We need a small tracked robot base for our catalogue. The buyers are university labs and inspection firms who bolt on their own cameras, scanners and computers and then drive over kerbs and rubble. They carry 50 kg of equipment, fixed with the M5 slot nuts they already own (for 6 mm slots), and they don't want it shaken to bits. It has to take a 100 mm step and a 30 degree slope fully loaded, do at least 1 m/s on the flat, and stand still on that slope if the power dies. It also needs an emergency stop that you can reach without touching a track.

It must pass a 700 mm doorway and be no longer than 1 m, with the equipment sitting below 400 mm. Aim for 80 kg without payload, so four people can lift it. It works outdoors, IP54, from -10 to 60 °C, three hours on a charge, and one person swaps the battery with bare hands. Stay at 48 V and 800 W of rated drive power, because our chargers and test bench are built for that. Payloads want 12, 19, 24 and 48 V, up to 5 A each. People drive it by radio or from their own computer over CAN.

We'll sell about 120 a year at roughly €15,000, so it should cost us no more than €7,500 to build. If weight and cost pull apart, cost wins. We're a sheet-metal and machining shop with two fitters, and there is no budget for moulds or press dies. Buyers do their own repairs, so worn parts should come off with ordinary tools.

## Design

## What the slope and the turn ask of each track

I budget 80 kg for the base. My first sum of the pieces comes to about 88 kg, so the load cases use 138 kg laden. The sprocket has eight teeth at the track's 60 mm pitch, an effective radius of 8 × 60 / 2π = 76.4 mm. Climbing 30 degrees then takes 138 × 9.81 × 0.5 / 2 × 0.0764 = 26 N m per side. Turning on the spot is harder. With 696 mm of track on the ground, 490 mm between tracks and a friction of 0.9, it takes 0.9 × 1354 × 0.696 / 4 / 0.49 × 0.0764 = 33 N m. For the running gear I take half the laden robot on one wheel station in a 3 g jolt, about 2,030 N.

## Fitting two drives across a doorway

The 800 W becomes two 400 W servo motors of 1.27 N m at 3,000 rpm. A 20:1 reducer at 90% gives 23 N m rated and 63 N m peak, at 150 rpm. That is 150 × 8 × 60 mm a minute, or 1.2 m/s.

Gearmotors in line with the sprockets would be simplest. But the motor with its brake and encoder is 162 mm long and the bearing housing 38 mm, 200 mm in all. Even a robot of the full 700 mm leaves only 221 mm to the hull's middle, so 21 mm for a gearbox. I lay each motor lengthwise on a right-angle reducer with a hollow output instead.

The sprocket shaft has its own two 6005 bearings, so track pull stays off the reducer. At peak torque the pull is 63 / 0.0764 = 825 N, plus 250 N of tension in each run: 1,325 N. The outer bearing sees 1,325 × 96.5 / 40 = 3.2 kN, about half its static rating. The 42CrMo4 shaft bends at its 20 mm shoulder with 1,325 × 32 / 782 = 54 MPa. The reducer is rated at 45 N m, above both load cases but below the motor's peak, so the driver's current limit holds the motor to 45 / (20 × 0.9) = 2.5 N m.

Each motor has a spring-applied 2 N m brake. It holds 40 N m at the sprocket without power, against the 26 N m needed.

## Keeping the payload from being shaken

Wheels bolted rigidly to the frame are cheapest, but every kerb then goes straight into the scanners. Four separate sprung arms a side need eight dampers. I hang the end wheels on bell cranks and pair the middle two on a balancing bogie carried by a third arm. That takes six dampers, and the cost aim decides for it. The pivots run dry in PTFE-lined bushes on 16 mm pins.

Arm and bogie together could lift the third axle too far. Its bolt head stands 58.9 mm out from the track's middle, past the side plate, whose lower edge there is at 122 mm. A 50 mm rubber buffer in the axle's path therefore ends the upward swing.

## Frames that come off as a unit

Each track frame is two 4 mm laser-cut steel plates, 48 mm apart on turned ties, held to the hull by four M10 bolts. A 2,030 N jolt acts 62 mm outside the hull wall. Over the 95 mm between bolt rows it pulls 2,030 × 62 / 95 = 1.3 kN on a pair, which is little beside the 22 kN or so that 45 N m of tightening puts in an M10. The stress in the 2.5 mm wall round the bosses, the weaker part, is still to be worked out.

A screw pushes the idler's yoke back to tension the track. A spring can push its anchor on by 8 mm, to take up the slack that the front crank releases over a bump.

There are 20 wheel discs and four return rollers in a robot. Moulding would suit them, but there is no money for a mould, so they are turned from acetal rod. The track is a stock rubber one, 100 mm wide.

## A steel hull, and what it weighs

The hull is folded and welded from 2.5 mm steel, about 0.8 m² of it: 16 kg, against 5 kg in aluminium of the same thickness. Aluminium would bring the base to about 77 kg, but it costs more to buy and weld and loses strength beside the welds that hold the frame bosses. Cost has priority, so the hull stays steel until the costing. Deck, door and side plates carry no welds and are aluminium.

Two lengths of 20 × 40 mm slotted aluminium profile carry the payload on a 3 mm deck. Taken as a strip between the washers under its edges, the deck sees 245 × 64 / 844 = 19 MPa from 50 kg.

## Battery, electrics and leads

The 48 V, 20 Ah battery lies low at the rear. It slides onto a floating plug, and two off-centre guide pins stop it going in upside down. Four thumb screws hold its door. An aluminium tray above it carries the drivers, fuses, converters and controller board and spreads their heat. Its two steel crossmembers alone would lead that heat to the hull's walls through about 620 mm² of metal. A 2.5 mm steel ledge, 180 mm long, is therefore welded to each wall under the tray's edge, which makes it about 1,520 mm². The brake resistor stands on the belly, which must shed its heat; how much it can belongs in the heat balance.

The stop button sits in the middle of the tail, 175 mm from either track. It opens the circuit of the contactor's coil and both brakes directly, without the processor. Drive leads arch over the tray and battery leads run in clips along the walls. No cable crosses a moving joint, since the motors are fixed in the hull.

## Building it and taking it apart

The hull is welded and coated with its nuts pressed in. Each drive is built on the bench, lowered in and pushed out through the wall. Each frame is stacked on its outer plate and gets its track before the outer discs go on. It then hangs in the bosses by its ties while the bolts go in. The outer sprocket half and the side plate follow, then the tail's panel parts, tray, deck and battery.

Dampers should come out on headed pins with the frame in place, once the side plate is off and, for the middle one, the outer return roller. A new track means removing the side plate, the outer sprocket half and one side's outer discs: ordinary tools, but not a quick job.

## Check against the brief

- Payload of 50 kg on M5 slot nuts: met, 19 MPa in the deck, or 57 in a 3 g jolt, against a yield of about 160.
- Shaking: to be tested with a payload on kerbs.
- Speed: met, 1.2 m/s against 1.
- 30 degrees laden: missed as continuous duty, since 26 N m exceeds the rated 23. Short climbs lie within the peak; their heating is to be tested, over the longest climb that the buyer names. Lower gearing is no cure: geared for the 1 m/s asked for on the flat, the tracks pull 800 × 0.9 / 1 = 720 N, of which the slope alone takes 138 × 9.81 × 0.5 = 677 N, which leaves too little for their own drag. It takes more power or less mass. Downhill at 1.2 m/s, a full battery leaves up to 677 × 1.2 × 0.9 = 731 W to the 400 W brake resistor, so the drivers need a lower speed limit there, not set yet.
- Step of 100 mm: to be tested. Its edge meets the track's forward-leaning front, where the 12 mm lugs must grip.
- Standing still without power: met, 40 N m against 26.
- Emergency stop: met, 175 mm clear of the tracks.
- Width: met, 611 of 700 mm, over the left idler bolt and the right side plate's screws.
- Length: met, 894 of 1,000 mm, over the lugs.
- Load height: met, 334 of 400 mm.
- Mass of 80 kg: missed, about 88 kg by the sum of the pieces, to be weighed. The steel hull is the main reason, and the brief puts cost before weight. The 9.5 kg battery must come out before lifting, which leaves about 79 kg for the four people.
- IP54: to be tested. Deck, door, shafts and panel parts are all sealed.
- -10 to 60 °C: missed at the top end, where the sealed hull will not hold full power. A heat balance must show what power 60 °C allows with the ledges under the tray. The cold end is to be tested.
- Three hours: missed at full payload power, else to be tested. 960 Wh allows 320 W on average. All four payload supplies at 5 A take 515 W, so not at full payload power. Question for the buyer: what payload power must the three hours cover?
- Battery swap by hand: met, thumb screws and a pull-out grip.
- 48 V and 800 W: met, 2 × 400 W.
- Payload voltages: met, three 5 A converters and a fused 48 V lead.
- Radio and CAN: met, a 2.4 GHz receiver and a signal socket.
- Repairs with ordinary tools: met for tracks and wheels; to be tested for dampers, whose way out between the frame plates is tight; missed for bushes and bearings, which are pressed in or on and need a press. Wheels, arms and drive shafts are therefore sold with theirs already fitted, at a higher price per repair.
- Cost of €7,500: not costed, nor are the two fitters' hours for 120 a year. The steel hull, six dampers instead of eight, the stock track and wheels without a mould serve it.

The buffer is another weak spot. With 138 × 9.81 / 2 = 680 N on the third wheel I estimate 3 to 4 mm of squeeze. A 3 g jolt would make that 9 to 12 mm if the rubber didn't stiffen, and the bolt head has only about 10 mm to the side plate. The plate's edge must be cut higher there, and a drop test must confirm the gap.

## Open points

The model that follows has no cure yet for the misses in continuous climbing, heat and running time. Two more stay open: will the buyer take 88 kg, and bushes and bearings that come ready fitted?

- Holding up its release: the heat balance, the stress round the bosses, the side plate's edge, the downhill speed limit, the buyer's four answers, the costing and every test named above.

design.py (build123d, millimetres) builds the pieces and their assembly, and ends with product, the parts list, where each made piece names the folder of its shop programs. Its other words: bodies: what moves as one, the first standing still; joins: how the copies of a body hold; joints: a tree, each at 0 in the pose drawn; stops: copies that meet at the end of a range; loops: pins that close a linkage; couples: gears, screws, belts and cables; rolls: how it runs on the floor; springs: their two ends; cables: drawn only; order: each copy with the way it comes from, and how far; show: about six seconds of the product at work; along: threaded on before the wire is fixed; carries: the load of its use; yearly: how many are made in a year; spec: the ratings, loads, sizes and flows of such a product; drives: what moves each axis; tools: tool points with their payload. Part 1 of 3:

FILE: design.py
"""Tracked robot chassis, about 88 kg, for 50 kg of payload. The nose points to -x.

A welded hull holds the battery, the electrics and two braked servo drives. Each rubber track runs round a bolted frame with
three sprung arms, the middle one carrying a bogie, and a screw-tensioned idler whose spring takes up slack.
"""

import math
from functools import cache

from build123d import *


SIDES = {"left": -1, "right": 1}
GAUGE = 490
PLATE = 4  # frames, cranks, bogies and doublers
CLEARANCE = {3: 3.4, 4: 4.5, 5: 5.5, 6: 6.6, 8: 9, 10: 11}  # ISO 273, medium
PITCHES = {3: 0.5, 4: 0.7, 5: 0.8, 6: 1, 8: 1.25, 10: 1.5}
CLINCH_HOLE, BLIND_THREAD = {4: 5.4, 5: 6.4}, 7.1  # for self-clinching nuts; those in the hull's skin are blind
EDGE_BREAK, FINE_BREAK = 0.4, 0.3  # on the cut edges of hull, lids and side plates that a hand meets; in slits and on the rails' ends
RELIEF_DEPTH = 2.5  # in thicknesses, of the slit at each end of a flange
PANEL_HOLE = 22.3  # IEC 60947-5-1, for 22 mm panel parts

# Track. "Offsets" are measured across from the middle of a track, outward.
TRACK_WIDTH, BAND, LUGS = 100, 10, 34
CORD, SINK = 2.9, 0.2  # from the running face to the cords, and how far the wheels press into it
LUG_ROOT, LUG_TOP, LUG_HEIGHT, LUG_INSET = 28, 14, 12, 8
HORN_ROOT, HORN_TOP, HORN_HEIGHT, HORN_OFFSETS = 34, 14, 20, (14, 28)

# Wheels, as (x, z)
WHEEL_R, ROLLER_R, SPROCKET_R = 51, 45, 73.5
AXLE_Z = LUG_HEIGHT + BAND + WHEEL_R
TOP_RUN = 281
WHEEL_SPACING = 232
ROAD_WHEELS = [(-320 + k * WHEEL_SPACING, AXLE_Z) for k in range(4)]
IDLER = (304, TOP_RUN - WHEEL_R)
ROLLER = (-57, TOP_RUN - ROLLER_R)
SPROCKET = (-349, TOP_RUN - SPROCKET_R)
WHEEL_WIDTH, WHEEL_RIM, WHEEL_DISH, WHEEL_HUB_D = 19, 6, 1.5, 41
WHEEL_BOSS, WHEEL_LIP_D, WHEEL_FIT = 2, 31, 0.08  # the hub above the rim; the bearing's shoulder and its interference
CIRCLIP, CIRCLIP_GROOVE = 1.5, (37, 1.6)  # DIN 472 for a 35 mm bore
WHEEL_BEARING = (15, 35, 15.9)  # 3202-2RS: bore, outside, width
AXLE_D, AXLE_SEAT_D, AXLE_BORE, AXLE_SHOULDER = 22, 14.98, 10.5, 31
WHEEL_OFFSET = AXLE_SHOULDER + WHEEL_BEARING[2] / 2
AXLE_END = AXLE_SHOULDER + WHEEL_BEARING[2]
CAP_D, CAP = 20, 2
CAP_SPIGOT = 3  # stiffens the cap under the bolt
SLEEVE_NUT = (19, 10)  # across flats, and high: cap and nut in one, 5 mm clear of the hull

# Track frame and suspension
FRAME_OFFSET = 24  # inner face of the frame plates and the bogie plates
FRAME_FACE = FRAME_OFFSET + PLATE
SPIGOT = 3.5  # how far ties and pins reach into a plate
TIES = [(-240, 222), (-190, 127), (8, 222), (250, 127)]
TIE_D, TIE_SPIGOT_D, BOSS_D, BOSS_SPIGOT_D = 22, 14, 30, 20
PILOT, PILOT_SEAT = 4, (14.6, 5)  # each tie reaches through the inner plate into its boss, so the frame hangs in place for its bolts
FRAME_SPACER = (20, 16)  # brings each frame bolt's head to 0.5 behind the side plate, as a rest for it
ARM_OFFSET = 12.5  # inner face of the crank and arm plates
CRANK_ARM, CRANK_LEVER, CRANK_ANGLE = 67, 55, 120
FRONT_DROOP, REAR_DROOP = 30, 43  # the cranks' arms below the level
ARM_PIVOT, ARM_LEVER, ARM_LEVER_ANGLE = (-56, 176), 60, 125
BOGIE_HEIGHT, BOGIE_SWING = 59, 12  # its pivot above its axles, and degrees each way
BOGIE_SILL, BOGIE_WINDOW = 9, [(10, 0, 3), (96, 0, 3), (45, 28, 5), (10, 28, 3)]  # corners from the middle of the sill: x, z, radius
STOP_RADIUS, STOP_PIN_D, STOP_PLAY = 30, 14, 0.3
HUB_D, HUB_LENGTH, PIVOT_D, PIVOT_SPIGOT_D = 28, 45.6, 16, 12
BUSH_D, BUSH_LENGTH, BUSH_FLANGE_D, BUSH_FLANGE = 18, 16, 24, 1  # ISO 3547 flanged bush 16 x 18 x 17, which runs dry
EYE_PIN_D, EYE_WIDTH, SHOULDER_D, CLIP_GROOVE_D, CLIP = 10, 24, 16, 8, 1
BUFFER_AT, BUFFER, BUFFER_PIN_D = (166, 137), (17, 50, 46), 18  # stretched over its pin, in the third axle's path: the bogie's upper stop once its arm has risen
BUFFER_LOBE = 9.5  # the frame's edge round that pin; bogie plates and axle bolt stay clear with the buffer squeezed to half its wall

# Front, middle and rear damper. The empty robot stands on 300, 210 and 30 N of spring force; the payload sinks it by 3 to 4 mm.
# The track's pull loads the front spring and carries the rear wheel, whose spring only starts to close under payload and bumps.
DAMPER_LENGTH, DAMPER_SEATS, DAMPER_TUBE = 130, (30, 107), 70  # extended, from the frame's eye
STROKES, SAGS = (12, 14, 14), (5, 6, 0)  # the front stroke ends with the wheel 5 mm short of the sprocket
SPRING_RATES, SPRING_PRELOAD = (50, 30, 30), 1  # N/mm and mm

# Tensioner. The screw is set to 250 N in the track, which holds the anchor on its stop; below 210 N the spring moves it out.
IDLER_TRAVEL = (-17, 12)  # the track runs from -5 on; the rest slackens it for changing
TAKE_UP = 8  # 4.7 mm of track, which is what the front crank's bump lets go
TAKE_UP_WIRE, TAKE_UP_D, TAKE_UP_COILS, TAKE_UP_FREE, TAKE_UP_FITTED = 2.5, 24, 6, 52, 30  # 5.7 N/mm, 125 N
SPRING_SEAT, SPRING_TAB, SPRING_TONGUE = 14, 8, (8, 18)
YOKE_X, YOKE_OFFSET, YOKE_BLOCK = 165, 19.6, 12
YOKE_HEIGHT, YOKE_BLOCK_HEIGHT, YOKE_RAMP = 44, 30, (24, 6)
ANCHOR_X, ANCHOR, ANCHOR_HEIGHT, ANCHOR_TAB, ANCHOR_PLAY = 66, 10, 30, 10, 0.7  # the play takes the plate's tolerance
TENSION_HEX, TENSION_LENGTH, TENSION_THREAD, THIN_NUT = (16, 28), 113, 63, (10, 16, 5)

# Side plate: corners as (x, z, radius), then its notches round the axles
SKIRT, SKIRT_FACE, SKIRT_FLANGE = 2.5, 57, 12
SKIRT_TOP, SKIRT_BOTTOM, SKIRT_ARCH, SKIRT_STEP = 252, 51, 122, 211
SKIRT_CORNERS = [(-426, SKIRT_TOP, 53), (-332, SKIRT_BOTTOM), (-221, SKIRT_BOTTOM), (-94, SKIRT_ARCH, 80), (163, SKIRT_ARCH, 80),
                 (286, SKIRT_BOTTOM), (410, SKIRT_BOTTOM), (337, SKIRT_STEP, 22), (233, SKIRT_STEP, 24), (221, SKIRT_TOP, 16)]
SKIRT_NOTCHES = (33, 28.5, 27)  # front wheel, rear wheel, return roller
SKIRT_TOP_FLANGES = [(-261, -112), (2, 205)]
SKIRT_LOW_FLANGES = (70, 78)  # the front one ends 8 early, clear of the second wheel's swing
SKIRT_RELIEF = 2  # at each end of a bend
SKIRT_SLITS = [(-264, 144, 25), (-139, 198, 25), (37, 227, -20), (282, 137, -20)]  # pairs: x, z, angle
SLIT, SLIT_SPACING = (13, 2), 9  # 2 wide for the laser

# Drive
TEETH, POCKET_WIDTHS, POCKET_FLOOR = 8, (19, 34.5), 44  # a gap between teeth: widths at its floor and at the rim, and its floor's radius
SPROCKET_HALF, SPROCKET_WEB, SPROCKET_FLANGE_D = 40, 23, 86
SPROCKET_DISH = [(45, SPROCKET_WEB), (47, 32.5), (70, SPROCKET_HALF)]  # radius and offset
SPROCKET_SCREWS, SPROCKET_PCD, CLAMP_DISC = 6, 68, 6
HUB_FLANGE, HUB_BARREL_D = 8, 40
SHAFT_D, SHAFT_SEAT_D, SHAFT_COLLAR_D = 20, 25, 30
SHAFT_SEAT = SHAFT_SEAT_D + 0.01  # k5 in the bearings
SEAL_LAND, SEAL_LEAD = SHAFT_SEAT_D - 0.1, (22.5, 3.3)  # DIN 3760: within h11, so the bearing slips over it, behind a 20 degree lead-in
SHIM = (20, 28, 1)  # DIN 988, between the shaft's shoulder and the hub
KEY, KEY_LENGTH, KEYWAY_DEPTH, HUB_KEYWAY = 6, 40, 3.5, 12.8  # DIN 6885 A for a 20 mm shaft
DRIVE_BEARING, SEAL = (25, 47, 12), (25, 40, 7)  # 6005-2RS and a DIN 3760 lip seal
HOUSING_D, HOUSING_LENGTH, HOUSING_NOSE_D, HOUSING_NOSE, HOUSING_PCD = 98, 38, 56, 28, 72
BEARINGS_AT = (-34, 6)  # their inboard faces, from the housing's seat
O_RING, O_RING_GROOVE = (86, 2), (2.8, 1.5)
REDUCER_SIZE, REDUCER_WIDTH, REDUCER_REACH, RATIO = 72, 70, 86, 20
MOTOR_SIZE, MOTOR_LENGTH, MOTOR_FLANGE, MOTOR_PILOT_D, MOTOR_PCD, MOTOR_SHAFT = 60, 96, 8, 50, 70, (14, 30)  # 60 mm servo flange
BRAKE_LENGTH, ENCODER_LENGTH = 36, 30

# Hull
SHEET = 2.5
HULL_HALF, HULL_BOTTOM, HULL_TOP = 183, 105, 309
INSIDE = HULL_HALF - SHEET
NOSE_X, NOSE_BAND, CHIN_X = -421.5, (178, 245.5), -387
TAIL_X, TAIL_FACET = 366, 63
BROW_X, RUMP_X = NOSE_X + HULL_TOP - NOSE_BAND[1], TAIL_X - TAIL_FACET
RIM, RIM_ENDS, RIM_BREAK, RIM_RELIEF = 30, (-325, 272), (-70, -50), 1.3  # the flange under the deck, folded in two lengths
WELD_GAP = 0.3
DECK, DECK_ENDS, DECK_HALF, DECK_CORNER = 3, (-353, 301), 181, 8
GASKET, GASKET_GAP, GASKET_STOP = 2.4, 1.6, (6.4, 12)  # 3/32 in soft foam, free and squeezed down to a washer at each screw
DECK_Z = HULL_TOP + GASKET_GAP
DECK_SCREWS = [(-262 + 160 * k, y) for y in (-165, 165) for k in range(4)] + [(x, y) for x in (-338, 286) for y in (-80, 80)]
RAIL_ENDS, RAIL_Y, RAIL_SCREWS_X = (-305, 258), 101, (-211, 140)
RAIL_CELL, RAIL_SLOT, RAIL_LIP, RAIL_CORE, RAIL_BORE = 20, 6.2, 1.8, 7.8, 4.2  # 20 x 40 profile, slot 6
RAIL_SCREWS = [(x, y) for x in RAIL_SCREWS_X for y in (-RAIL_CELL / 2, RAIL_CELL / 2)]
DOUBLER_ENDS, DOUBLER_HALF = (-401, -215), 52
CROSSMEMBERS_X, CROSSMEMBER, CROSSMEMBER_TOP = (30, 250), (36, 17), 235
FLOOR_BARS_X, FLOOR_BAR = (-190, 60, 250), (20, 8)

# Battery bay
BATTERY, BATTERY_X = (340, 200, 98), 21
BATTERY_Z = HULL_BOTTOM + SHEET + FLOOR_BAR[1] + SHEET
CRADLE_HALF, CRADLE_WALL, CRADLE_STOP, CRADLE_END, CRADLE_WINDOW = 104, 40, (160, 80), 350, (250, 150)
PLUG_Z, PLUG_SCREWS, POLES, CONTACT_D, CONTACT_REACH = 168, (-30, 30), (-13, 13), 6, 24
DOORWAY, DOOR, DOOR_Z = (208, 103), (252, 125, 6), 168.5
DOOR_SCREWS = [(y, z) for y in (-116, 116) for z in (-36, 36)]
PLUG_SHOULDER, PLUG_FLOAT = 7, 1
GUIDES, GUIDE_D, GUIDE_LENGTH, GUIDE_SPIGOT_D = [(-60, 136), (60, 136)], 12, 32, 8  # y, z: off the middle height and longer than the contacts, so they key the battery
PAD, PAD_Z = (160, 40, 10), 146  # presses the battery onto its guide pins

# Panel parts on the tail's facet: y, and down from its upper edge. The stop button is in the middle, clear of both tracks.
PANEL = {"Battery gauge": (-53, 54), "Charge socket": (53, 54),
         "Stop button": (0, 70), "Main switch": (125, 68), "Signal socket": (-100, 68), "Power socket": (-140, 68)}
SOCKET_CAP, SOCKET_DEPTH, PANEL_DEPTH = (30, 17), 24, 42
POWER_SOCKET_DEPTH = 32  # with the solder cups of its five 3 mm contacts
PANEL_BACK_D, CONTACT_BLOCK, CONTACT_BLOCK_DEPTH = 19, (36, 36, 34), 50  # the main switch's contacts clamp on from behind
PANEL_GASKET, PANEL_GAP = (22, 28, 1), 0.8  # under each head, free and squeezed
ANTENNA_Y, ANTENNA_DOWN, ANTENNA_HOLE = 76, 74, 6.5

# The brake resistor stands on the belly, which cools it
RESISTOR, RESISTOR_X, RESISTOR_STUDS, STUD = (60, 265, 30), -120, [(0, -142), (0, 142)], (5, 15)

# Equipment tray: each unit's middle (x, y) and its screws from there
TRAY, TRAY_ENDS, TRAY_HALF, TRAY_LIP = 2, (-80, 268), 146, 14
TRAY_Z = CROSSMEMBER_TOP + TRAY
LEDGE_ENDS, LEDGE_TONGUE, LEDGE_EDGES = (50, 230), (124, 184), (136.5, 122)  # the ledges' inner edge and their tongue's pass the nuts under the tray
TRAY_SCREWS = [(x, y) for x in (*CROSSMEMBERS_X, sum(LEDGE_TONGUE) / 2) for y in (-131, 131)]
UNITS = {"Servo driver": ([(-35, -67), (-35, 67)], [(0, -60), (0, 60)]),
         "Control converter": ([(60, -92)], [(0, -34), (0, 34)]),
         "Contactor": ([(60, 0)], [(0, -32), (0, 32)]),
         "Main fuse": ([(60, 92)], [(0, -34), (0, 34)]),
         "Fuse block": ([(118, 0)], [(0, -46), (0, 46)]),
         "Converter": ([(114, -96), (118, 96), (190, 96)], [(0, -35), (0, 35)]),
         "Receiver": ([(192, 24)], [(-28, 0), (28, 0)])}
BOARD, BOARD_CORNER, BOARD_AT, BOARD_STANDOFF = (110, 80, 1.6), 3, (208, -66), 10
BOARD_SCREWS = [(x, y) for x in (-49, 49) for y in (-34, 34)]
BOARD_PLUGS = {"supply": (-37, 33), "stop": (-24, 31), "contactor": (-10, 31), "left brake": (4, 31), "right brake": (16, 31), "debug": (35, 31),
               "battery": (-35, -31), "charger": (2, -31), "receiver": (35, -31), "drivers": (46, 20), "host": (46, -17)}

# The battery's leads run along the hull's sides in clips: where the power and the signal leads rise, and the latter's way back
CLIP_RISE, RISERS_X, SIGNAL_LEVEL, SIGNAL_CLIPS_X = 6.5, (-50, -30), 278, (10, 130)
LANE = INSIDE - CLIP_RISE


def polar(centre, radius, degrees):
    return (centre[0] + radius * math.cos(math.radians(degrees)), centre[1] + radius * math.sin(math.radians(degrees)))


def bearing_of(start, end):
    """The direction from one point to another, in degrees."""
    return math.degrees(math.atan2(end[1] - start[1], end[0] - start[0]))


FRONT_PIVOT = polar(ROAD_WHEELS[0], CRANK_ARM, FRONT_DROOP)
REAR_PIVOT = polar(ROAD_WHEELS[3], CRANK_ARM, 180 - REAR_DROOP)
BOGIE_PIVOT = (ROAD_WHEELS[1][0] + WHEEL_SPACING / 2, AXLE_Z + BOGIE_HEIGHT)
STOP_PIN = polar(BOGIE_PIVOT, STOP_RADIUS, 0)
PIVOTS = [FRONT_PIVOT, ARM_PIVOT, REAR_PIVOT]
EYES = [polar(FRONT_PIVOT, CRANK_LEVER, 180 + FRONT_DROOP - CRANK_ANGLE), polar(ARM_PIVOT, ARM_LEVER, ARM_LEVER_ANGLE),
        polar(REAR_PIVOT, CRANK_LEVER, CRANK_ANGLE - REAR_DROOP)]
POSTS = [polar(eye, DAMPER_LENGTH - sag, way) for eye, sag, way in zip(EYES, SAGS, (0, 190, 178))]
SPRING_X = ANCHOR_X - TAKE_UP_FITTED
HOUSING_OFFSET = INSIDE - PLATE - GAUGE / 2  # the drive housing's seat on the doubler
HUB_SEAT = -SPROCKET_WEB - HUB_FLANGE - HOUSING_OFFSET
SHAFT_STEPS = (-100, BEARINGS_AT[0] - 1, BEARINGS_AT[0] + DRIVE_BEARING[2], BEARINGS_AT[1], BEARINGS_AT[1] + DRIVE_BEARING[2] + 0.5,
               HUB_SEAT - SHIM[2], SPROCKET_WEB - 1 - HOUSING_OFFSET)
KEYS_AT = (-72, HUB_SEAT + 27)
TRACK_WHEELS = [(*SPROCKET, SPROCKET_R), (*ROAD_WHEELS[0], WHEEL_R), (*ROAD_WHEELS[3], WHEEL_R), (*IDLER, WHEEL_R)]
UP, DOWN = (Align.CENTER, Align.CENTER, Align.MIN), (Align.CENTER, Align.CENTER, Align.MAX)


# Sketches and features that many pieces share

def outline(*corners):
    """A face through corners (x, y), or (x, y, radius) where one is rounded."""
    with BuildSketch() as sketch:
        Polygon(*[corner[:2] for corner in corners], align=None)
        for x, y, radius in (corner for corner in corners if len(corner) == 3):
            fillet(sketch.vertices().sort_by_distance((x, y, 0))[0], radius)
    face = sketch.face()
    return face if face.normal_at().Z > 0 else -face


def tangents(circles):
    """The outward direction of each straight between circles (x, y, r) that are listed anticlockwise."""
    return [bearing_of(a, b) - math.degrees(math.acos((a[2] - b[2]) / math.dist(a[:2], b[:2]))) for a, b in zip(circles, circles[1:] + circles[:1])]


def loop(circles, grow=0):
    """The arcs and straights of a band drawn tight round circles."""
    ways, edges = tangents(circles), []
    for k, (this, after) in enumerate(zip(circles, circles[1:] + circles[:1])):
        wrap = (ways[k] - ways[k - 1]) % 360
        edges.append(Edge.make_three_point_arc(*[polar(this, this[2] + grow, ways[k - 1] + wrap * part) for part in (0, 0.5, 1)]))
        edges.append(Edge.make_line(polar(this, this[2] + grow, ways[k]), polar(after, after[2] + grow, ways[k])))
    return edges


def lobes(*circles, grow=0):
    return Face(Wire(loop(list(circles), grow)))


def stepped(ends, diameters, bore=0, edge=0.5):
    """Half the section of a turned piece along z: one diameter between each two ends, its outer corners chamfered."""
    points, around = [(bore / 2, ends[0])], [0, *diameters, 0]
    for k, d in enumerate(diameters):
        for z, neighbour, inward in ((ends[k], around[k], 1), (ends[k + 1], around[k + 2], -1)):
            broken = [(d / 2 - edge, z), (d / 2, z + inward * edge)][::inward]
            points += broken if edge and d - neighbour > 2 * edge else [(d / 2, z)]
    return Plane.XZ * outline(*points, (bore / 2, ends[-1]))


def strip(points, thickness):
    """The section of a folded sheet whose outside runs clockwise through points; bent at a radius of one thickness."""
    with BuildSketch() as sketch:
        with BuildLine():
            FilletPolyline(*points, radius=2 * thickness)
            offset(amount=thickness, side=Side.RIGHT)
        make_face()
    face = sketch.face()
    return face if face.normal_at().Z > 0 else -face


def flange(start, end, thickness, height, relief):
    """Folds the edge from start to end up, on a sheet that lies on z = 0 to the left of it; relief is the width of the slit at each end."""
    along = Vector(*end) - Vector(*start)
    plane = Plane(Vector(*start), x_dir=Vector(0, 0, 1).cross(along), z_dir=along)
    deep = RELIEF_DEPTH * thickness
    extrude(plane.offset(-relief) * outline((-1, 0), (deep, 0), (deep, thickness), (-1, thickness)), along.length + 2 * relief, mode=Mode.SUBTRACT)
    extrude(plane * strip([(deep, 0), (0, 0), (0, height)], thickness), along.length)


def holes(points, diameter):
    with Locations(*points):
        Hole(diameter / 2)


def tap_depths(size, depth):
    """Tap drill and drilled depth under a blind thread."""
    return round(size - PITCHES[size] + 0.04, 1), depth + 3 * PITCHES[size]


def tapped(size, depth, places):
    """Blind threads, each going down from its place, with the drilled end beyond."""
    core, drilled = tap_depths(size, depth)
    with Locations(*places):
        Cylinder(size / 2, depth, align=DOWN, mode=Mode.SUBTRACT)
        Cylinder(core / 2, drilled, align=DOWN, mode=Mode.SUBTRACT)


def from_below(z):
    return Location((0, 0, z), (180, 0, 0))


# Hull

BELLY_LINE = [(TAIL_X - SHEET, HULL_BOTTOM), (CHIN_X, HULL_BOTTOM), (NOSE_X, NOSE_BAND[0]), (NOSE_X, NOSE_BAND[1]), (BROW_X, HULL_TOP), (RIM_ENDS[0], HULL_TOP)]
TAIL_LINE = [(RIM_ENDS[1], HULL_TOP), (RUMP_X, HULL_TOP), (TAIL_X, HULL_TOP - TAIL_FACET), (TAIL_X, HULL_BOTTOM)]


def on_facet(y, down):
    """A place on the tail's sloping facet, z outward."""
    x, z = polar((RUMP_X, HULL_TOP), down, -45)
    return Plane((x, y, z), x_dir=(0, 1, 0), z_dir=(1, 0, 1)).location


def on_tail(y, z, out=0):
    """A place on the tail's upright wall, z outward."""
    return Plane((TAIL_X + out, y, z), x_dir=(0, 1, 0), z_dir=(1, 0, 0)).location


def pierce(places, diameter):
    """Holes through one wall of the hull only."""
    with Locations(*places):
        Cylinder(diameter / 2, 3 * SHEET, mode=Mode.SUBTRACT)


def make_belly():
    with BuildPart() as belly:
        extrude(Plane.XZ * strip(BELLY_LINE, SHEET), INSIDE, both=True)
        pierce([(x, y, HULL_TOP) for x, y in DECK_SCREWS if x < RIM_ENDS[0]], CLINCH_HOLE[4])
        pierce([(RESISTOR_X + x, y, HULL_BOTTOM) for x, y in RESISTOR_STUDS], STUD[0])
    return belly.part


def doorway():
    with BuildSketch() as sketch:
        RectangleRounded(*DOORWAY, 3)
    return sketch.face()


def make_tail():
    with BuildPart() as tail:
        extrude(Plane.XZ * strip(TAIL_LINE, SHEET), INSIDE, both=True)
        pierce([(x, y, HULL_TOP) for x, y in DECK_SCREWS if x > RIM_ENDS[1]], CLINCH_HOLE[4])
        pierce([on_facet(*at) for at in PANEL.values()], PANEL_HOLE)
        pierce([on_facet(ANTENNA_Y, ANTENNA_DOWN)], ANTENNA_HOLE)
        pierce([on_tail(y, DOOR_Z + z) for y, z in DOOR_SCREWS], CLINCH_HOLE[5])
        extrude(on_tail(0, DOOR_Z) * doorway(), -SHEET, mode=Mode.SUBTRACT)
    return tail.part


def drive_holes(centre):
    """The housing's nose and its four screws, through hull side and doubler."""
    holes([centre], HOUSING_NOSE_D + 0.5)
    holes([polar(centre, HOUSING_PCD / 2, 90 * k) for k in range(4)], CLEARANCE[8])


def hull_side_outline():
    return outline(*[(*corner, 2 * SHEET) for corner in BELLY_LINE[1:-1] + TAIL_LINE[1:-1]], TAIL_LINE[-1])


def make_hull_side(mirrored=False):
    """The right side, flat on its outer face."""
    with BuildPart() as side:
        extrude(hull_side_outline(), SHEET)
        for front, rear in ((RIM_ENDS[0], RIM_BREAK[0]), (RIM_BREAK[1], RIM_ENDS[1])):
            flange((rear - WELD_GAP, HULL_TOP), (front + WELD_GAP, HULL_TOP), SHEET, RIM, RIM_RELIEF)
        drive_holes(SPROCKET)
        holes(TIES, BOSS_SPIGOT_D + 0.2)
        pierce([Location((x, HULL_TOP, HULL_HALF - y), (90, 0, 0)) for x, y in DECK_SCREWS[4:8]], CLINCH_HOLE[4])
        if mirrored:
            mirror(about=Plane.XY, mode=Mode.REPLACE)
    return side.part


def make_left_hull_side():
    return make_hull_side(mirrored=True)


def make_rim_filler():
    """Carries the gasket across the break in the rim."""
    with BuildPart() as filler:
        Box(RIM_BREAK[1] - RIM_BREAK[0], RIM - SHEET, SHEET, align=UP)
    return filler.part


def make_doubler():
    """Stiffens the hull's side round the drive and the front boss."""
    front, rear = (x - SPROCKET[0] for x in DOUBLER_ENDS)
    with BuildPart() as doubler:
        extrude(outline((front, -DOUBLER_HALF, 50), (rear, -DOUBLER_HALF, 10), (rear, DOUBLER_HALF, 10), (front, DOUBLER_HALF, 50)), PLATE / 2, both=True)
        drive_holes((0, 0))
    return doubler.part


BOSS_LENGTH = GAUGE / 2 - FRAME_FACE - HULL_HALF
BOSS_THREAD = 25


def make_boss():
    with BuildPart() as boss:
        revolve(stepped((-SHEET + 0.3, 0, BOSS_LENGTH), (BOSS_SPIGOT_D, BOSS_D)))
        tapped(10, BOSS_THREAD, [(0, 0, BOSS_LENGTH)])
        seat, floor = PILOT_SEAT[0] / 2, BOSS_LENGTH - PILOT_SEAT[1]
        revolve(Plane.XZ * outline((0, floor), (seat, floor), (seat, BOSS_LENGTH - 1), (seat + 1, BOSS_LENGTH), (0, BOSS_LENGTH)), mode=Mode.SUBTRACT)
    return boss.part


def make_crossmember():
    """A channel that ties the sides together and carries the tray."""
    half, deep = CROSSMEMBER[0] / 2, CROSSMEMBER[1]
    with BuildPart() as channel:
        extrude(Plane.XZ * strip([(-half, -deep), (-half, 0), (half, 0), (half, -deep)], SHEET), INSIDE, both=True)
        holes([(0, y) for _, y in TRAY_SCREWS[:2]], CLINCH_HOLE[5])
    return channel.part


def make_floor_bar():
    with BuildPart() as bar:
        Box(FLOOR_BAR[0], 2 * INSIDE, FLOOR_BAR[1], align=UP)
    return bar.part


def make_heat_ledge():
    """Leads the tray's heat into the hull's side. Drawn in place on the right; the left one is turned over."""
    (front, rear), (start, end), (edge, tip) = LEDGE_ENDS, LEDGE_TONGUE, LEDGE_EDGES
    with BuildPart() as ledge:
        extrude(outline((front, edge), (start, edge), (start, tip), (end, tip), (end, edge), (rear, edge), (rear, INSIDE), (front, INSIDE)), SHEET / 2, both=True)
        holes([TRAY_SCREWS[-1]], CLINCH_HOLE[5])
    return ledge.part


def make_cradle():
    """Guides the battery onto its plug."""
    length, half, stop = CRADLE_END - BATTERY_X + SHEET, CRADLE_HALF, CRADLE_STOP[0] / 2
    with BuildPart() as cradle:
        extrude(outline((0, -half), (length, -half), (length, half), (0, half)), SHEET)
        with BuildSketch():
            with Locations((length / 2 + 15, 0)):
                RectangleRounded(*CRADLE_WINDOW, 15)
        extrude(amount=SHEET, mode=Mode.SUBTRACT)
        flange((0, -half), (length, -half), SHEET, CRADLE_WALL, 0)
        flange((length, half), (0, half), SHEET, CRADLE_WALL, 0)
        flange((0, stop), (0, -stop), SHEET, CRADLE_STOP[1], SHEET)
        with BuildSketch(Plane.YZ):
            with Locations((0, PLUG_Z - BATTERY_Z + SHEET)):
                RectangleRounded(42, 22, 2)
                with Locations(*[(y, 0) for y in PLUG_SCREWS]):
                    Circle(CLINCH_HOLE[4] / 2)
            with Locations(*[(y, z - BATTERY_Z + SHEET) for y, z in GUIDES]):
                Circle(GUIDE_SPIGOT_D / 2 + 0.1)
        extrude(amount=SHEET, mode=Mode.SUBTRACT)
    return cradle.part


def make_guide_pin():
    """Locates the battery and takes its jolts."""
    spigot, shank = GUIDE_SPIGOT_D / 2, GUIDE_D / 2
    with BuildPart() as pin:
        revolve(Plane.XZ * outline((0, -SHEET), (spigot - 0.5, -SHEET), (spigot, 0.5 - SHEET), (spigot, 0), (shank, 0), (shank, GUIDE_LENGTH - 8), (shank - 3, GUIDE_LENGTH), (0, GUIDE_LENGTH)))
    return pin.part


DECK_MIDDLE, DECK_LENGTH = sum(DECK_ENDS) / 2, DECK_ENDS[1] - DECK_ENDS[0]
DECK_HOLE, DECK_COUNTERSINK = 4.8, 9


def make_deck():
    with BuildPart() as deck:
        with BuildSketch():
            with Locations((DECK_MIDDLE, 0)):
                RectangleRounded(DECK_LENGTH, 2 * DECK_HALF, DECK_CORNER)
        extrude(amount=DECK)
        chamfer(deck.edges().group_by(Axis.Z)[-1], EDGE_BREAK)
        holes([(x, side * RAIL_Y + y) for side in SIDES.values() for x, y in RAIL_SCREWS], CLINCH_HOLE[5])
        with Locations(*[(x, y, DECK) for x, y in DECK_SCREWS]):
            CounterSinkHole(DECK_HOLE / 2, DECK_COUNTERSINK / 2, counter_sink_angle=90)  # ISO 10642 M4
    return deck.part


def make_deck_gasket():
    with BuildPart() as gasket:
        with BuildSketch():
            with Locations((DECK_MIDDLE, 0)):
                RectangleRounded(DECK_LENGTH - 2, 2 * DECK_HALF - 6, DECK_CORNER)
            with Locations((sum(RIM_ENDS) / 2, 0)):
                RectangleRounded(RIM_ENDS[1] - RIM_ENDS[0] + 4, 2 * (HULL_HALF - RIM) + 1, 4, mode=Mode.SUBTRACT)
        extrude(amount=GASKET)
        holes(DECK_SCREWS, GASKET_STOP[1] + 0.4)
    return gasket.part


def rail_section():
    cell, core = RAIL_CELL / 2, RAIL_CORE / 2
    half_slot = [(RAIL_SLOT / 2 + 2 * EDGE_BREAK, cell + EDGE_BREAK), (RAIL_SLOT / 2, cell - EDGE_BREAK), (RAIL_SLOT / 2, cell - RAIL_LIP), (5.5, cell - RAIL_LIP), (5.5, 6.6), (2.8, core)]
    half_void = [(2.7, cell - RAIL_LIP), (2.7, 6.2), (cell - core, 2.8), (cell - core, -2.8), (2.7, -6.2), (2.7, RAIL_LIP - cell)]
    with BuildSketch() as section:
        RectangleRounded(2 * RAIL_CELL, RAIL_CELL, 1.5)
        Polygon(*[(-x, y) for x, y in half_void], *half_void[::-1], align=None, mode=Mode.SUBTRACT)
        with Locations((-cell, 0), (cell, 0)):
            Circle(RAIL_BORE / 2, mode=Mode.SUBTRACT)
        with Locations(*[Location((side * cell, 0), turn) for side in (-1, 1) for turn in (0, 180, -90 * side)]):
            Polygon(*[(-x, y) for x, y in half_slot], *half_slot[::-1], align=None, mode=Mode.SUBTRACT)
    return section.sketch


RAIL_COUNTERBORE = (10, 8.9)  # sinks the button heads under the slots' floor, so that T-nuts slide past


def make_rail():
    with BuildPart() as rail:
        extrude(Plane.YZ.offset(RAIL_ENDS[0]) * rail_section(), RAIL_ENDS[1] - RAIL_ENDS[0], dir=(1, 0, 0))
        with Locations(*[(x, y, RAIL_CELL / 2) for x, y in RAIL_SCREWS]):
            CounterBoreHole(CLEARANCE[5] / 2, RAIL_COUNTERBORE[0] / 2, RAIL_COUNTERBORE[1])
    return rail.part


def door_outline():
    with BuildSketch() as sketch:
        RectangleRounded(*DOOR[:2], 8)
    return sketch.face()


def make_door(broken=True):
    """Thick, so that its gasket stays squeezed between the screws."""
    with BuildPart() as door:
        extrude(door_outline(), DOOR[2])
        if broken:
            chamfer(door.edges().filter_by(Plane.XY), EDGE_BREAK)
        holes(DOOR_SCREWS, CLEARANCE[5])
    return door.part


def make_door_gasket():
    with BuildPart() as gasket:
        with BuildSketch():
            add(door_outline())
            RectangleRounded(DOORWAY[0] + 2, DOORWAY[1] + 2, 4, mode=Mode.SUBTRACT)
        extrude(amount=GASKET)
        holes(DOOR_SCREWS, GASKET_STOP[1] + 0.4)
    return gasket.part


def make_battery_pad():
    with BuildPart() as pad:
        with BuildSketch():
            RectangleRounded(*PAD[:2], 8)
        extrude(amount=PAD[2])
    return pad.part


def make_tray():
    front, rear = TRAY_ENDS
    with BuildPart() as tray:
        line = [(TRAY_HALF, TRAY_LIP), (TRAY_HALF, 0), (-TRAY_HALF, 0), (-TRAY_HALF, TRAY_LIP)]
        extrude(Plane.YZ.offset(front) * strip(line, TRAY), rear - front)
        holes(TRAY_SCREWS, CLEARANCE[6])
        holes(UNIT_SCREWS, CLINCH_HOLE[4])
        holes([(BOARD_AT[0] + x, BOARD_AT[1] + y) for x, y in BOARD_SCREWS], STANDOFF_D)
    return tray.part


UNIT_SCREWS = [(x + dx, y + dy) for places, screws in UNITS.values() for x, y in places for dx, dy in screws]
STANDOFF_D = 4.2


def make_controller_board():
    with BuildPart() as board:
        with BuildSketch():
            RectangleRounded(*BOARD[:2], BOARD_CORNER)
        extrude(amount=BOARD[2])
        holes(BOARD_SCREWS, 3.2)
    return board.part


# Track frame

def side_plate_outline():
    with BuildSketch() as sketch:
        add(outline(*SKIRT_CORNERS))
        for centre, radius in zip((ROAD_WHEELS[0], ROAD_WHEELS[3]), SKIRT_NOTCHES):
            with Locations(centre):
                Circle(radius, mode=Mode.SUBTRACT)
        with Locations((ROLLER[0], ROLLER[1] + 30)):
            SlotCenterToCenter(60, 2 * SKIRT_NOTCHES[2], rotation=90, mode=Mode.SUBTRACT)
        add(sketch.faces().sort_by(SortBy.AREA)[-1], mode=Mode.REPLACE)
        fillet([v for v in sketch.vertices() if abs(v.X - ROLLER[0]) < 30 and v.Y > SKIRT_TOP - 1], 15)
        fillet([v for v in sketch.vertices() if min(math.dist((v.X, v.Y), ROAD_WHEELS[k]) for k in (0, 3)) < SKIRT_NOTCHES[0] + 1], 5)
    return sketch.face()


def side_plate_folds():
    """The ends of each flange, anticlockwise round the plate."""
    front, rear = SKIRT_CORNERS[2], SKIRT_CORNERS[5]
    up_front, up_rear = bearing_of(front, SKIRT_CORNERS[3]), bearing_of(rear, SKIRT_CORNERS[4])
    return [*[((end - SKIRT, SKIRT_TOP), (start, SKIRT_TOP)) for start, end in SKIRT_TOP_FLANGES],
            (polar(front, 6, up_front), polar(front, SKIRT_LOW_FLANGES[0], up_front)), (polar(rear, SKIRT_LOW_FLANGES[1], up_rear), polar(rear, 6, up_rear))]


def slit_places():
    return [Location((x, z), angle) * Pos(0, way * SLIT_SPACING / 2) for x, z, angle in SKIRT_SLITS for way in (-1, 1)]


def make_side_plate(mirrored=False):
    """The right one, flat on its outer face."""
    with BuildPart() as plate:
        with BuildSketch():
            add(side_plate_outline())
            with Locations(*slit_places()):
                SlotOverall(*SLIT, mode=Mode.SUBTRACT)
        extrude(amount=SKIRT)
        holes(PIVOTS, CLEARANCE[5])
        for start, end in side_plate_folds():
            flange(start, end, SKIRT, SKIRT_FLANGE, SKIRT_RELIEF)
        if mirrored:
            mirror(about=Plane.XY, mode=Mode.REPLACE)
    return plate.part


def make_left_side_plate():
    return make_side_plate(mirrored=True)


# The top edge dips for a spanner on the tension screw, a lobe carries the buffer, and the edges clear the heads of the dampers' pins
FRAME_CORNERS = [(-277, 91, 15), (-246, 91, 15), (-178, 110, 20), (-128, 147, 20), (-46, 160, 15), (-22, 181, 15), (76, 181, 40), (128, 162, 30),
                 (*polar(BUFFER_AT, BUFFER_LOBE * math.sqrt(2), -90), BUFFER_LOBE), (190, 146, 10), (206, 146, 10), (234, 110, 15),
                 (342, 103, 15), (342, 136, 20), (327, 158, 20), (333, 247, 17), (262, 247, 12), (240, 207, 12), (92, 207, 10), (92, 241, 5),
                 (-26, 241, 10), (-42, 251, 12), (-80, 251, 12), (-104, 241, 10), (-260, 241, 15), (-260, 200, 20), (-250, 178, 20), (-250, 150, 15), (-277, 124, 15)]
FRAME_WINDOWS = [[(-228, 144, 6), (-160, 148, 6), (-160, 184, 6), (-228, 184, 6)], [(-186, 202, 6), (-120, 180, 6), (-96, 184, 6), (-110, 225, 6), (-186, 225, 6)],
                 [(240, 150, 6), (305, 142, 6), (305, 196, 6), (240, 182, 6)]]
POST_HOLE, TIE_HOLE, PIVOT_HOLE, SEAT_HOLE = EYE_PIN_D + 0.2, TIE_SPIGOT_D + 0.2, PIVOT_SPIGOT_D + 0.2, WHEEL_BEARING[0] + 0.2


def make_frame_plate():
    with BuildPart() as plate:
        with BuildSketch():
            add(outline(*FRAME_CORNERS))
            for window in FRAME_WINDOWS:
                add(outline(*window), mode=Mode.SUBTRACT)
            with Locations((IDLER[0] + sum(IDLER_TRAVEL) / 2, IDLER[1])):
                SlotOverall(IDLER_TRAVEL[1] - IDLER_TRAVEL[0] + AXLE_D, AXLE_D + 0.3, mode=Mode.SUBTRACT)
            with Locations((ANCHOR_X - 0.05, IDLER[1])):
                Rectangle(ANCHOR + TAKE_UP + 0.1, ANCHOR_TAB + 0.4, align=(Align.MIN, Align.CENTER), mode=Mode.SUBTRACT)
            with Locations((SPRING_X - (SPRING_SEAT + SPRING_TAB) / 2 - 0.05, IDLER[1])):
                Rectangle(SPRING_TAB + 0.4, PLATE + 0.4, align=(Align.MIN, Align.CENTER), mode=Mode.SUBTRACT)
        extrude(amount=PLATE / 2, both=True)
        holes(TIES, TIE_HOLE)
        holes(PIVOTS, PIVOT_HOLE)
        holes([*POSTS, BUFFER_AT], POST_HOLE)
        holes([EYES[1]], SHOULDER_D + 2)
        holes([ROLLER], SEAT_HOLE)
    return plate.part


BETWEEN_PLATES = (-FRAME_OFFSET - SPIGOT, -FRAME_OFFSET, FRAME_OFFSET, FRAME_OFFSET + SPIGOT)
PIN_THREAD, SKIRT_THREAD = 18, 12


def make_tie():
    with BuildPart() as tie:
        revolve(stepped((-FRAME_FACE - PILOT, *BETWEEN_PLATES[1:]), (TIE_SPIGOT_D, TIE_D, TIE_SPIGOT_D), CLEARANCE[10], edge=0.7))
    return tie.part


def make_buffer_pin():
    with BuildPart() as pin:
        revolve(stepped(BETWEEN_PLATES, (EYE_PIN_D - 0.1, BUFFER_PIN_D, EYE_PIN_D - 0.1)))
    return pin.part


def make_pivot_pin():
    """A crank turns on it, and its long end carries the side plate."""
    with BuildPart() as pin:
        revolve(stepped((*BETWEEN_PLATES[:3], SKIRT_FACE - SKIRT), (PIVOT_SPIGOT_D, PIVOT_D - 0.05, PIVOT_SPIGOT_D)))
        tapped(8, PIN_THREAD, [from_below(BETWEEN_PLATES[0])])
        tapped(5, SKIRT_THREAD, [(0, 0, SKIRT_FACE - SKIRT)])
    return pin.part


def make_bogie_pin():
    with BuildPart() as pin:
        revolve(stepped(BETWEEN_PLATES, (PIVOT_SPIGOT_D, PIVOT_D - 0.05, PIVOT_SPIGOT_D)))
        tapped(8, PIN_THREAD, [from_below(BETWEEN_PLATES[0]), (0, 0, BETWEEN_PLATES[3])])
    return pin.part


POST_CLIP, EYE_CLIP = FRAME_FACE + 0.5, ARM_OFFSET + PLATE + 0.5


def clip_groove(z):
    """For an E-clip, DIN 6799."""
    revolve(Plane.XZ * outline((CLIP_GROOVE_D / 2, z), (9, z), (9, z + CLIP + 0.05), (CLIP_GROOVE_D / 2, z + CLIP + 0.05)), mode=Mode.SUBTRACT)


def headed_pin(face, clip, diameter):
    """Goes through two plates from outside, so that a damper comes out with the frame in place."""
    with BuildPart() as pin:
        revolve(stepped((-face - 3, -face, clip + 4), (SHOULDER_D, diameter)))
        clip_groove(clip)
    return pin.part


def make_damper_post():
    return headed_pin(FRAME_FACE, POST_CLIP, EYE_PIN_D - 0.1)


def make_eye_pin():
    return headed_pin(ARM_OFFSET + PLATE, EYE_CLIP, EYE_PIN_D - 0.05)


def spacer(length, diameter, bore):
    with BuildPart() as part:
        revolve(stepped((0, length), (diameter,), bore, edge=0.3))
    return part.part


def make_post_spacer():
    return spacer(FRAME_OFFSET - EYE_WIDTH / 2 - 0.4, SHOULDER_D, POST_HOLE)


def make_frame_spacer():
    return spacer(FRAME_SPACER[1], FRAME_SPACER[0], AXLE_BORE)


def make_axle_spacer():
    return spacer(AXLE_SHOULDER - FRAME_FACE, AXLE_D, SEAT_HOLE)


HUB_LOBE, AXLE_LOBE, STOP_LOBE, EYE_LOBE = 20, 17, 13, 11


def make_crank_plate():
    axle, eye = (CRANK_ARM, 0), polar((0, 0), CRANK_LEVER, CRANK_ANGLE)
    with BuildPart() as plate:
        with BuildSketch() as sketch:
            add([lobes((0, 0, HUB_LOBE), (*axle, AXLE_LOBE)), lobes((0, 0, HUB_LOBE), (*eye, EYE_LOBE))])
            fillet(sketch.vertices().sort_by_distance((*polar((0, 0), HUB_LOBE, CRANK_ANGLE / 2), 0))[0], 15)
        extrude(amount=PLATE / 2, both=True)
        holes([(0, 0)], HUB_D + 0.2)
        holes([axle], AXLE_D + 0.2)
        holes([eye], EYE_PIN_D + 0.2)
    return plate.part


def make_arm_plate():
    bogie, stop, eye = [(x - ARM_PIVOT[0], z - ARM_PIVOT[1]) for x, z in (BOGIE_PIVOT, STOP_PIN, EYES[1])]
    with BuildPart() as plate:
        with BuildSketch():
            add([lobes((0, 0, HUB_LOBE), (*bogie, HUB_LOBE), (*stop, STOP_LOBE)), lobes((0, 0, HUB_LOBE), (*eye, EYE_LOBE))])
        extrude(amount=PLATE / 2, both=True)
        holes([(0, 0), bogie], HUB_D + 0.2)
        holes([stop], STOP_PIN_D + 0.2)
        holes([eye], EYE_PIN_D + 0.2)
    return plate.part


def make_pivot_hub():
    with BuildPart() as hub:
        revolve(stepped((-HUB_LENGTH / 2, HUB_LENGTH / 2), (HUB_D,), BUSH_D))
    return hub.part


def make_stop_pin():
    with BuildPart() as pin:
        revolve(stepped((-FRAME_FACE, FRAME_FACE), (STOP_PIN_D,)))
    return pin.part


def make_bogie_plate():
    """Its origin is its pivot. Either of its curved slots can take the stop pin."""
    half, sill = WHEEL_SPACING / 2, BOGIE_SILL - BOGIE_HEIGHT
    with BuildPart() as plate:
        with BuildSketch():
            add(lobes((-half, -BOGIE_HEIGHT, 15), (half, -BOGIE_HEIGHT, 15), (STOP_RADIUS - 3, 0, HUB_LOBE), (3 - STOP_RADIUS, 0, HUB_LOBE)))
            for way in (-1, 1):
                add(outline(*[(way * x, sill + z, radius) for x, z, radius in BOGIE_WINDOW]), mode=Mode.SUBTRACT)
                slot = [polar((0, 0), way * STOP_RADIUS, angle) for angle in (-BOGIE_SWING, 0, BOGIE_SWING)]
                SlotArc(Edge.make_three_point_arc(*slot), STOP_PIN_D + STOP_PLAY, mode=Mode.SUBTRACT)
        extrude(amount=PLATE / 2, both=True)
        holes([(0, 0)], PIVOT_HOLE)
        holes([(-half, -BOGIE_HEIGHT), (half, -BOGIE_HEIGHT)], SEAT_HOLE)
    return plate.part


def axle(shoulder):
    end = AXLE_END - CAP_SPIGOT - 0.6
    with BuildPart() as part:
        revolve(stepped((-end, -shoulder, shoulder, end), (AXLE_SEAT_D, AXLE_D, AXLE_SEAT_D), AXLE_BORE))
    return part.part


def make_welded_axle():
    return axle(AXLE_SHOULDER)


def make_clamped_axle():
    return axle(FRAME_OFFSET)


def make_axle_cap():
    """Clamps a wheel bearing's inner ring, and centres in its bore."""
    with BuildPart() as cap:
        revolve(stepped((-CAP_SPIGOT, 0, CAP), (WHEEL_BEARING[0] - 0.1, CAP_D), AXLE_BORE, edge=0.3))
    return cap.part


def make_sleeve_nut():
    with BuildPart() as part:
        revolve(stepped((-CAP_SPIGOT, 0), (WHEEL_BEARING[0] - 0.1,), edge=0))
        chamfer(part.faces().sort_by(Axis.Z)[0].edges(), 0.3)
        hexagon(*SLEEVE_NUT)
        Hole(5)
    return part.part


def make_yoke_cheek():
    front, half = YOKE_X - IDLER[0], YOKE_HEIGHT / 2
    with BuildPart() as cheek:
        upper = [(21, 20, 18), (-30, half, 30), (front + YOKE_RAMP[0], half, 30), (front, half - YOKE_RAMP[1], 2)]
        extrude(outline(*[(x, -z, radius) for x, z, radius in upper[::-1]], *upper), PLATE / 2, both=True)
        holes([(0, 0)], AXLE_D + 0.2)
    return cheek.part


def make_yoke_block():
    with BuildPart() as block:
        Box(2 * YOKE_OFFSET, YOKE_BLOCK_HEIGHT, YOKE_BLOCK, align=UP)
        holes([(0, 0)], 10)
    return block.part


def make_anchor():
    """Takes the tension screw's thrust; its tabs slide in slots of the frame plates."""
    with BuildPart() as anchor:
        with BuildSketch():
            RectangleRounded(2 * FRAME_OFFSET - 0.4, ANCHOR_HEIGHT, 2)
            Rectangle(2 * FRAME_FACE, ANCHOR_TAB)
        extrude(amount=ANCHOR)
        holes([(0, 0)], EYE_PIN_D + 0.3)
    return anchor.part


def make_spring_seat():
    """Lies flat in slots of the frame plates, its tongue in the take-up spring."""
    with BuildPart() as seat:
        with BuildSketch():
            with Locations((-SPRING_SEAT / 2, 0)):
                RectangleRounded(SPRING_SEAT, 2 * FRAME_OFFSET - 0.6, 1)
                Rectangle(SPRING_TAB, 2 * FRAME_FACE)
            RectangleRounded(2 * SPRING_TONGUE[0], SPRING_TONGUE[1], 3)
        extrude(amount=PLATE / 2, both=True)
    return seat.part


def make_take_up_spring():
    with BuildPart() as spring:
        Cylinder(TAKE_UP_D / 2, TAKE_UP_FITTED, align=UP)
        Hole(TAKE_UP_D / 2 - TAKE_UP_WIRE)
    return spring.part


TENSION_CLIP = -ANCHOR - ANCHOR_PLAY - CLIP


def make_tension_screw():
    with BuildPart() as screw:
        revolve(stepped((TENSION_CLIP - 3, 0.5, TENSION_LENGTH), (EYE_PIN_D - 0.05, 10), edge=0.8))
        clip_groove(TENSION_CLIP)
        with BuildSketch():
            RegularPolygon(TENSION_HEX[0] / 2, 6, major_radius=False)
        extrude(amount=TENSION_HEX[1])
    return screw.part


def wheel(radius):
    """Its plain back guides the horns. The bearing is pressed in against a shoulder there, and a circlip shuts it in."""
    half, ring, hub, rim = WHEEL_WIDTH / 2, WHEEL_BEARING[2] / 2, WHEEL_HUB_D / 2, radius - WHEEL_RIM
    seat, top = (WHEEL_BEARING[1] - WHEEL_FIT) / 2, half + WHEEL_BOSS
    with BuildPart() as part:
        revolve(stepped((-half, half, top), (2 * radius, WHEEL_HUB_D), WHEEL_LIP_D, edge=0.8))
        revolve(Plane.XZ * outline((0, -ring), (seat, -ring), (seat, top - 0.6), (seat + 0.4, top), (0, top)), mode=Mode.SUBTRACT)
        with Locations((0, 0, ring)):
            Cylinder(CIRCLIP_GROOVE[0] / 2, CIRCLIP_GROOVE[1], align=UP, mode=Mode.SUBTRACT)
        with BuildSketch(Plane.XY.offset(half)):
            Circle(rim)
            Circle(hub, mode=Mode.SUBTRACT)
        extrude(amount=-WHEEL_DISH, mode=Mode.SUBTRACT)
    return part.part


def make_wheel():
    return wheel(WHEEL_R)


def make_roller():
    return wheel(ROLLER_R)

def lug_places():
    """Evenly along the cords from the top of the sprocket: the origin on the running face, x along it, y inward."""
    edges = loop(TRACK_WHEELS, CORD)
    length = sum(edge.length for edge in edges)
    for k in range(LUGS):
        run = k * length / LUGS
        for edge in edges:
            if run <= edge.length:
                break
            run -= edge.length
        way = edge.tangent_at(run / edge.length)
        yield Location(edge.position_at(run / edge.length), bearing_of((0, 0), (way.X, way.Y))) * Pos(0, CORD)


def make_track():
    half, crest = TRACK_WIDTH / 2, -BAND - LUG_HEIGHT
    with BuildPart() as lug:
        root, top = LUG_ROOT / 2, LUG_TOP / 2
        extrude(outline((-root, 3 - BAND), (-root, -BAND), (-top, crest), (top, crest), (root, -BAND), (root, 3 - BAND)), half, both=True)
        ends = outline((0, -half), (0, half), (-BAND, half), (crest, half - LUG_INSET), (crest, LUG_INSET - half), (-BAND, -half))
        extrude(Plane.YZ * ends, LUG_ROOT, both=True, mode=Mode.INTERSECT)
        horn = outline((-HORN_ROOT / 2, -1), (HORN_ROOT / 2, -1), (HORN_ROOT / 2, 0), (HORN_TOP / 2, HORN_HEIGHT), (-HORN_TOP / 2, HORN_HEIGHT), (-HORN_ROOT / 2, 0))
        for start in (HORN_OFFSETS[0], -HORN_OFFSETS[1]):
            extrude(Plane.XY.offset(start) * horn, HORN_OFFSETS[1] - HORN_OFFSETS[0])
    with BuildPart() as track:
        extrude(lobes(*TRACK_WHEELS, grow=BAND) - lobes(*TRACK_WHEELS, grow=-SINK), half, both=True)
        with Locations(*lug_places()):
            add(lug.part)
    return track.part


# Drive

POCKET_DEPTH, POCKET_CORNER = HORN_OFFSETS[1] + 1.5, 4.5  # the corner suits an 8 mm cutter
SPROCKET_HOLES = [polar((0, 0), SPROCKET_PCD / 2, 90 + k * 360 / SPROCKET_SCREWS) for k in range(SPROCKET_SCREWS)]


def horn_pocket():
    """The gap between two teeth, on the x axis. It bears on a horn's root, and leaves its tip room to swing in and out; its floor opens into the dish, for mud."""
    floor, beyond = POCKET_FLOOR, SPROCKET_R + 10
    narrow, wide = (width / 2 for width in POCKET_WIDTHS)
    mouth = narrow + (wide - narrow) * (beyond - floor) / (SPROCKET_R - floor)
    return outline((floor, -narrow, POCKET_CORNER), (beyond, -mouth), (beyond, mouth), (floor, narrow, POCKET_CORNER))


def make_sprocket_half():
    with BuildPart() as half:
        revolve(stepped((0, SPROCKET_HALF), (2 * SPROCKET_R,), HUB_BARREL_D + 0.2, edge=1))
        revolve(Plane.XZ * outline((0, SPROCKET_WEB), *SPROCKET_DISH, (0, SPROCKET_HALF)), mode=Mode.SUBTRACT)
        pocket = extrude(horn_pocket(), POCKET_DEPTH, mode=Mode.PRIVATE)
        with PolarLocations(0, TEETH):
            add(pocket, mode=Mode.SUBTRACT)
        holes(SPROCKET_HOLES, CLEARANCE[6])
    return half.part


HUB_ENDS = (-SPROCKET_WEB - HUB_FLANGE, -SPROCKET_WEB, SPROCKET_WEB - 0.1)  # the clamp disc squeezes the plastic by 0.1, then seats on the hub


def keyway(start, end):
    with Locations((0, 0, start)):
        Box(HUB_KEYWAY, KEY, end - start, align=(Align.MIN, Align.CENTER, Align.MIN), mode=Mode.SUBTRACT)


def make_sprocket_hub():
    with BuildPart() as hub:
        revolve(stepped(HUB_ENDS, (SPROCKET_FLANGE_D, HUB_BARREL_D), SHAFT_D))
        chamfer([e for e in hub.edges().filter_by(GeomType.CIRCLE) if e.radius < SHAFT_D / 2 + 0.1], 0.5)
        keyway(HUB_ENDS[0], HUB_ENDS[2])
        holes(SPROCKET_HOLES, 6)
    return hub.part


def make_clamp_disc():
    with BuildPart() as disc:
        Cylinder(SPROCKET_FLANGE_D / 2, CLAMP_DISC, align=UP)
        holes([(0, 0)], CLEARANCE[8])
        holes(SPROCKET_HOLES, CLEARANCE[6])
    return disc.part


def make_drive_shaft():
    with BuildPart() as shaft:
        revolve(stepped(SHAFT_STEPS, (SHAFT_D - 0.03, SHAFT_SEAT, SHAFT_COLLAR_D, SHAFT_SEAT, SEAL_LAND, SHAFT_D - 0.03)))
        lead = outline((SEAL_LEAD[0] / 2, 0), (SEAL_LAND / 2, -SEAL_LEAD[1]), (SEAL_LAND / 2, 0))
        revolve(Pos(0, 0, SHAFT_STEPS[5]) * (Plane.XZ * lead), mode=Mode.SUBTRACT)
        with BuildSketch(Plane((SHAFT_D / 2 - KEYWAY_DEPTH, 0, 0), x_dir=(0, 0, 1), z_dir=(1, 0, 0))):
            with Locations(*[(z, 0) for z in KEYS_AT]):
                SlotOverall(KEY_LENGTH, KEY)
        extrude(amount=KEY, mode=Mode.SUBTRACT)
        tapped(8, PIN_THREAD, [(0, 0, SHAFT_STEPS[-1])])
    return shaft.part


REDUCER_SCREWS = [polar((0, 0), HOUSING_PCD / 2, 45 + 90 * k) for k in range(4)]
HOUSING_SCREWS = [polar((0, 0), HOUSING_PCD / 2, 90 * k) for k in range(4)]
HOUSING_THREAD, REDUCER_THREAD, HOUSING_BORE_D = 16, 12, 36  # all threads are blind, so none passes the O-ring
GROOVE_R = O_RING[0] / 2 + O_RING[1] / 2


def make_drive_housing():
    """z = 0 is its seat on the doubler; both bearings go into one bore from the reducer's end."""
    bore, seal, shoulder = DRIVE_BEARING[1] / 2, SEAL[1] / 2, BEARINGS_AT[1] + DRIVE_BEARING[2]
    with BuildPart() as housing:
        revolve(stepped((-HOUSING_LENGTH, 0, HOUSING_NOSE), (HOUSING_D, HOUSING_NOSE_D)))
        revolve(Plane.XZ * outline((0, -HOUSING_LENGTH), (bore + 0.8, -HOUSING_LENGTH), (bore, 0.8 - HOUSING_LENGTH), (bore, shoulder), (HOUSING_BORE_D / 2, shoulder),
                                   (HOUSING_BORE_D / 2, HOUSING_NOSE - SEAL[2]), (seal, HOUSING_NOSE - SEAL[2]), (seal, HOUSING_NOSE - 0.8),
                                   (seal + 0.5, HOUSING_NOSE), (0, HOUSING_NOSE)), mode=Mode.SUBTRACT)
        with BuildSketch():
            Circle(GROOVE_R + O_RING_GROOVE[0] / 2)
            Circle(GROOVE_R - O_RING_GROOVE[0] / 2, mode=Mode.SUBTRACT)
        extrude(amount=-O_RING_GROOVE[1], mode=Mode.SUBTRACT)
        tapped(8, HOUSING_THREAD, HOUSING_SCREWS)
        tapped(6, REDUCER_THREAD, [Pos(*at) * from_below(-HOUSING_LENGTH) for at in REDUCER_SCREWS])
    return housing.part


# Standard parts

def hexagon(across, height, z=0, mode=Mode.ADD):
    with BuildSketch(Plane.XY.offset(z)) as sketch:
        RegularPolygon(across / 2, 6, major_radius=False)
    extrude(sketch.sketch, height, mode=mode)


HEADS = {3: (5.5, 2.5), 4: (7, 3), 5: (8.5, 4), 6: (10, 5), 8: (13, 6), 10: (16, 8)}  # ISO 4762: diameter and key


@cache
def cap_screw(size, length):
    with BuildPart() as screw:
        revolve(stepped((-length, 0, size), (size, HEADS[size][0]), edge=size / 16))
        hexagon(HEADS[size][1], -size / 2, size, Mode.SUBTRACT)
    return screw.part


@cache
def button_screw(size, length):
    head, high = {5: (9.5, 2.75), 8: (14, 4.4)}[size]
    with BuildPart() as screw:
        revolve(Plane.XZ * outline((0, -length), (size / 2, -length), (size / 2, 0), (head / 2, 0), (head / 2, 0.4), (0.36 * head, 0.75 * high), (0.2 * head, high), (0, high)))
        hexagon(0.6 * size, -0.6 * high, high, Mode.SUBTRACT)
    return screw.part


def make_deck_screw():
    with BuildPart() as screw:
        revolve(Plane.XZ * outline((0, -12), (2, -12), (2, -2.48), (4.48, 0), (0, 0)))
        hexagon(2.5, -1.7, 0, Mode.SUBTRACT)
    return screw.part


def make_idler_bolt():
    """Its hexagon head faces the hull, where an open spanner holds it."""
    with BuildPart() as bolt:
        Cylinder(5, 110, align=DOWN)
        hexagon(16, 6.4)
    return bolt.part


def make_plug_screw():
    """Its shoulder seats on the cradle, so that the plug floats under its head."""
    with BuildPart() as screw:
        revolve(stepped((-6, 0, EAR + 0.3, EAR + 2.8), (4, PLUG_SHOULDER, 13), edge=0.3))
        hexagon(2.5, -2, EAR + 2.8, Mode.SUBTRACT)
    return screw.part


def make_thumb_screw():
    with BuildPart() as screw:
        revolve(stepped((-16, 0, 7.5, 11.5), (5, 10, 20)))
    return screw.part


@cache
def ring(bore, outside, height):
    with BuildPart() as part:
        Cylinder(outside / 2, height, align=UP)
        Hole(bore / 2)
    return part.part


def inner_ring(bore, outside, width):
    with BuildPart() as part:
        add(ring(bore, outside, width))
        chamfer(part.edges().filter_by(GeomType.CIRCLE).group_by(SortBy.RADIUS)[0], 0.6)
    return part.part


@cache
def nut(size, across, height, collar=0):
    with BuildPart() as part:
        hexagon(across, height)
        if collar:
            revolve(stepped((height - 1, height + collar), (across - 1,), edge=1))
        Hole(size / 2)
    return part.part


@cache
def clinch_nut(size):
    with BuildPart() as part:
        revolve(stepped((-0.9, 0, 2), (CLINCH_HOLE[size], {4: 7.9, 5: 8.7}[size]), size, edge=0))
    return part.part


@cache
def blind_nut(size):
    """A self-clinching nut with a closed end."""
    with BuildPart() as part:
        revolve(stepped((-0.9, 0, 2.1, 10.3), (CLINCH_HOLE[size], {4: 7.9, 5: 8.7}[size], CLINCH_HOLE[size] - 0.1), edge=0))
        tapped(size, BLIND_THREAD, [from_below(-0.9)])
    return part.part


def make_cable_clip():
    """Its foot is stuck on z = 0, and the cable runs along x."""
    with BuildPart() as clip:
        Box(16, 16, 2.5, align=UP)
        with Locations((0, 0, CLIP_RISE)):
            Cylinder(5.5, 6, rotation=(0, 90, 0))
            Cylinder(3.5, 6, rotation=(0, 90, 0), mode=Mode.SUBTRACT)
    return clip.part
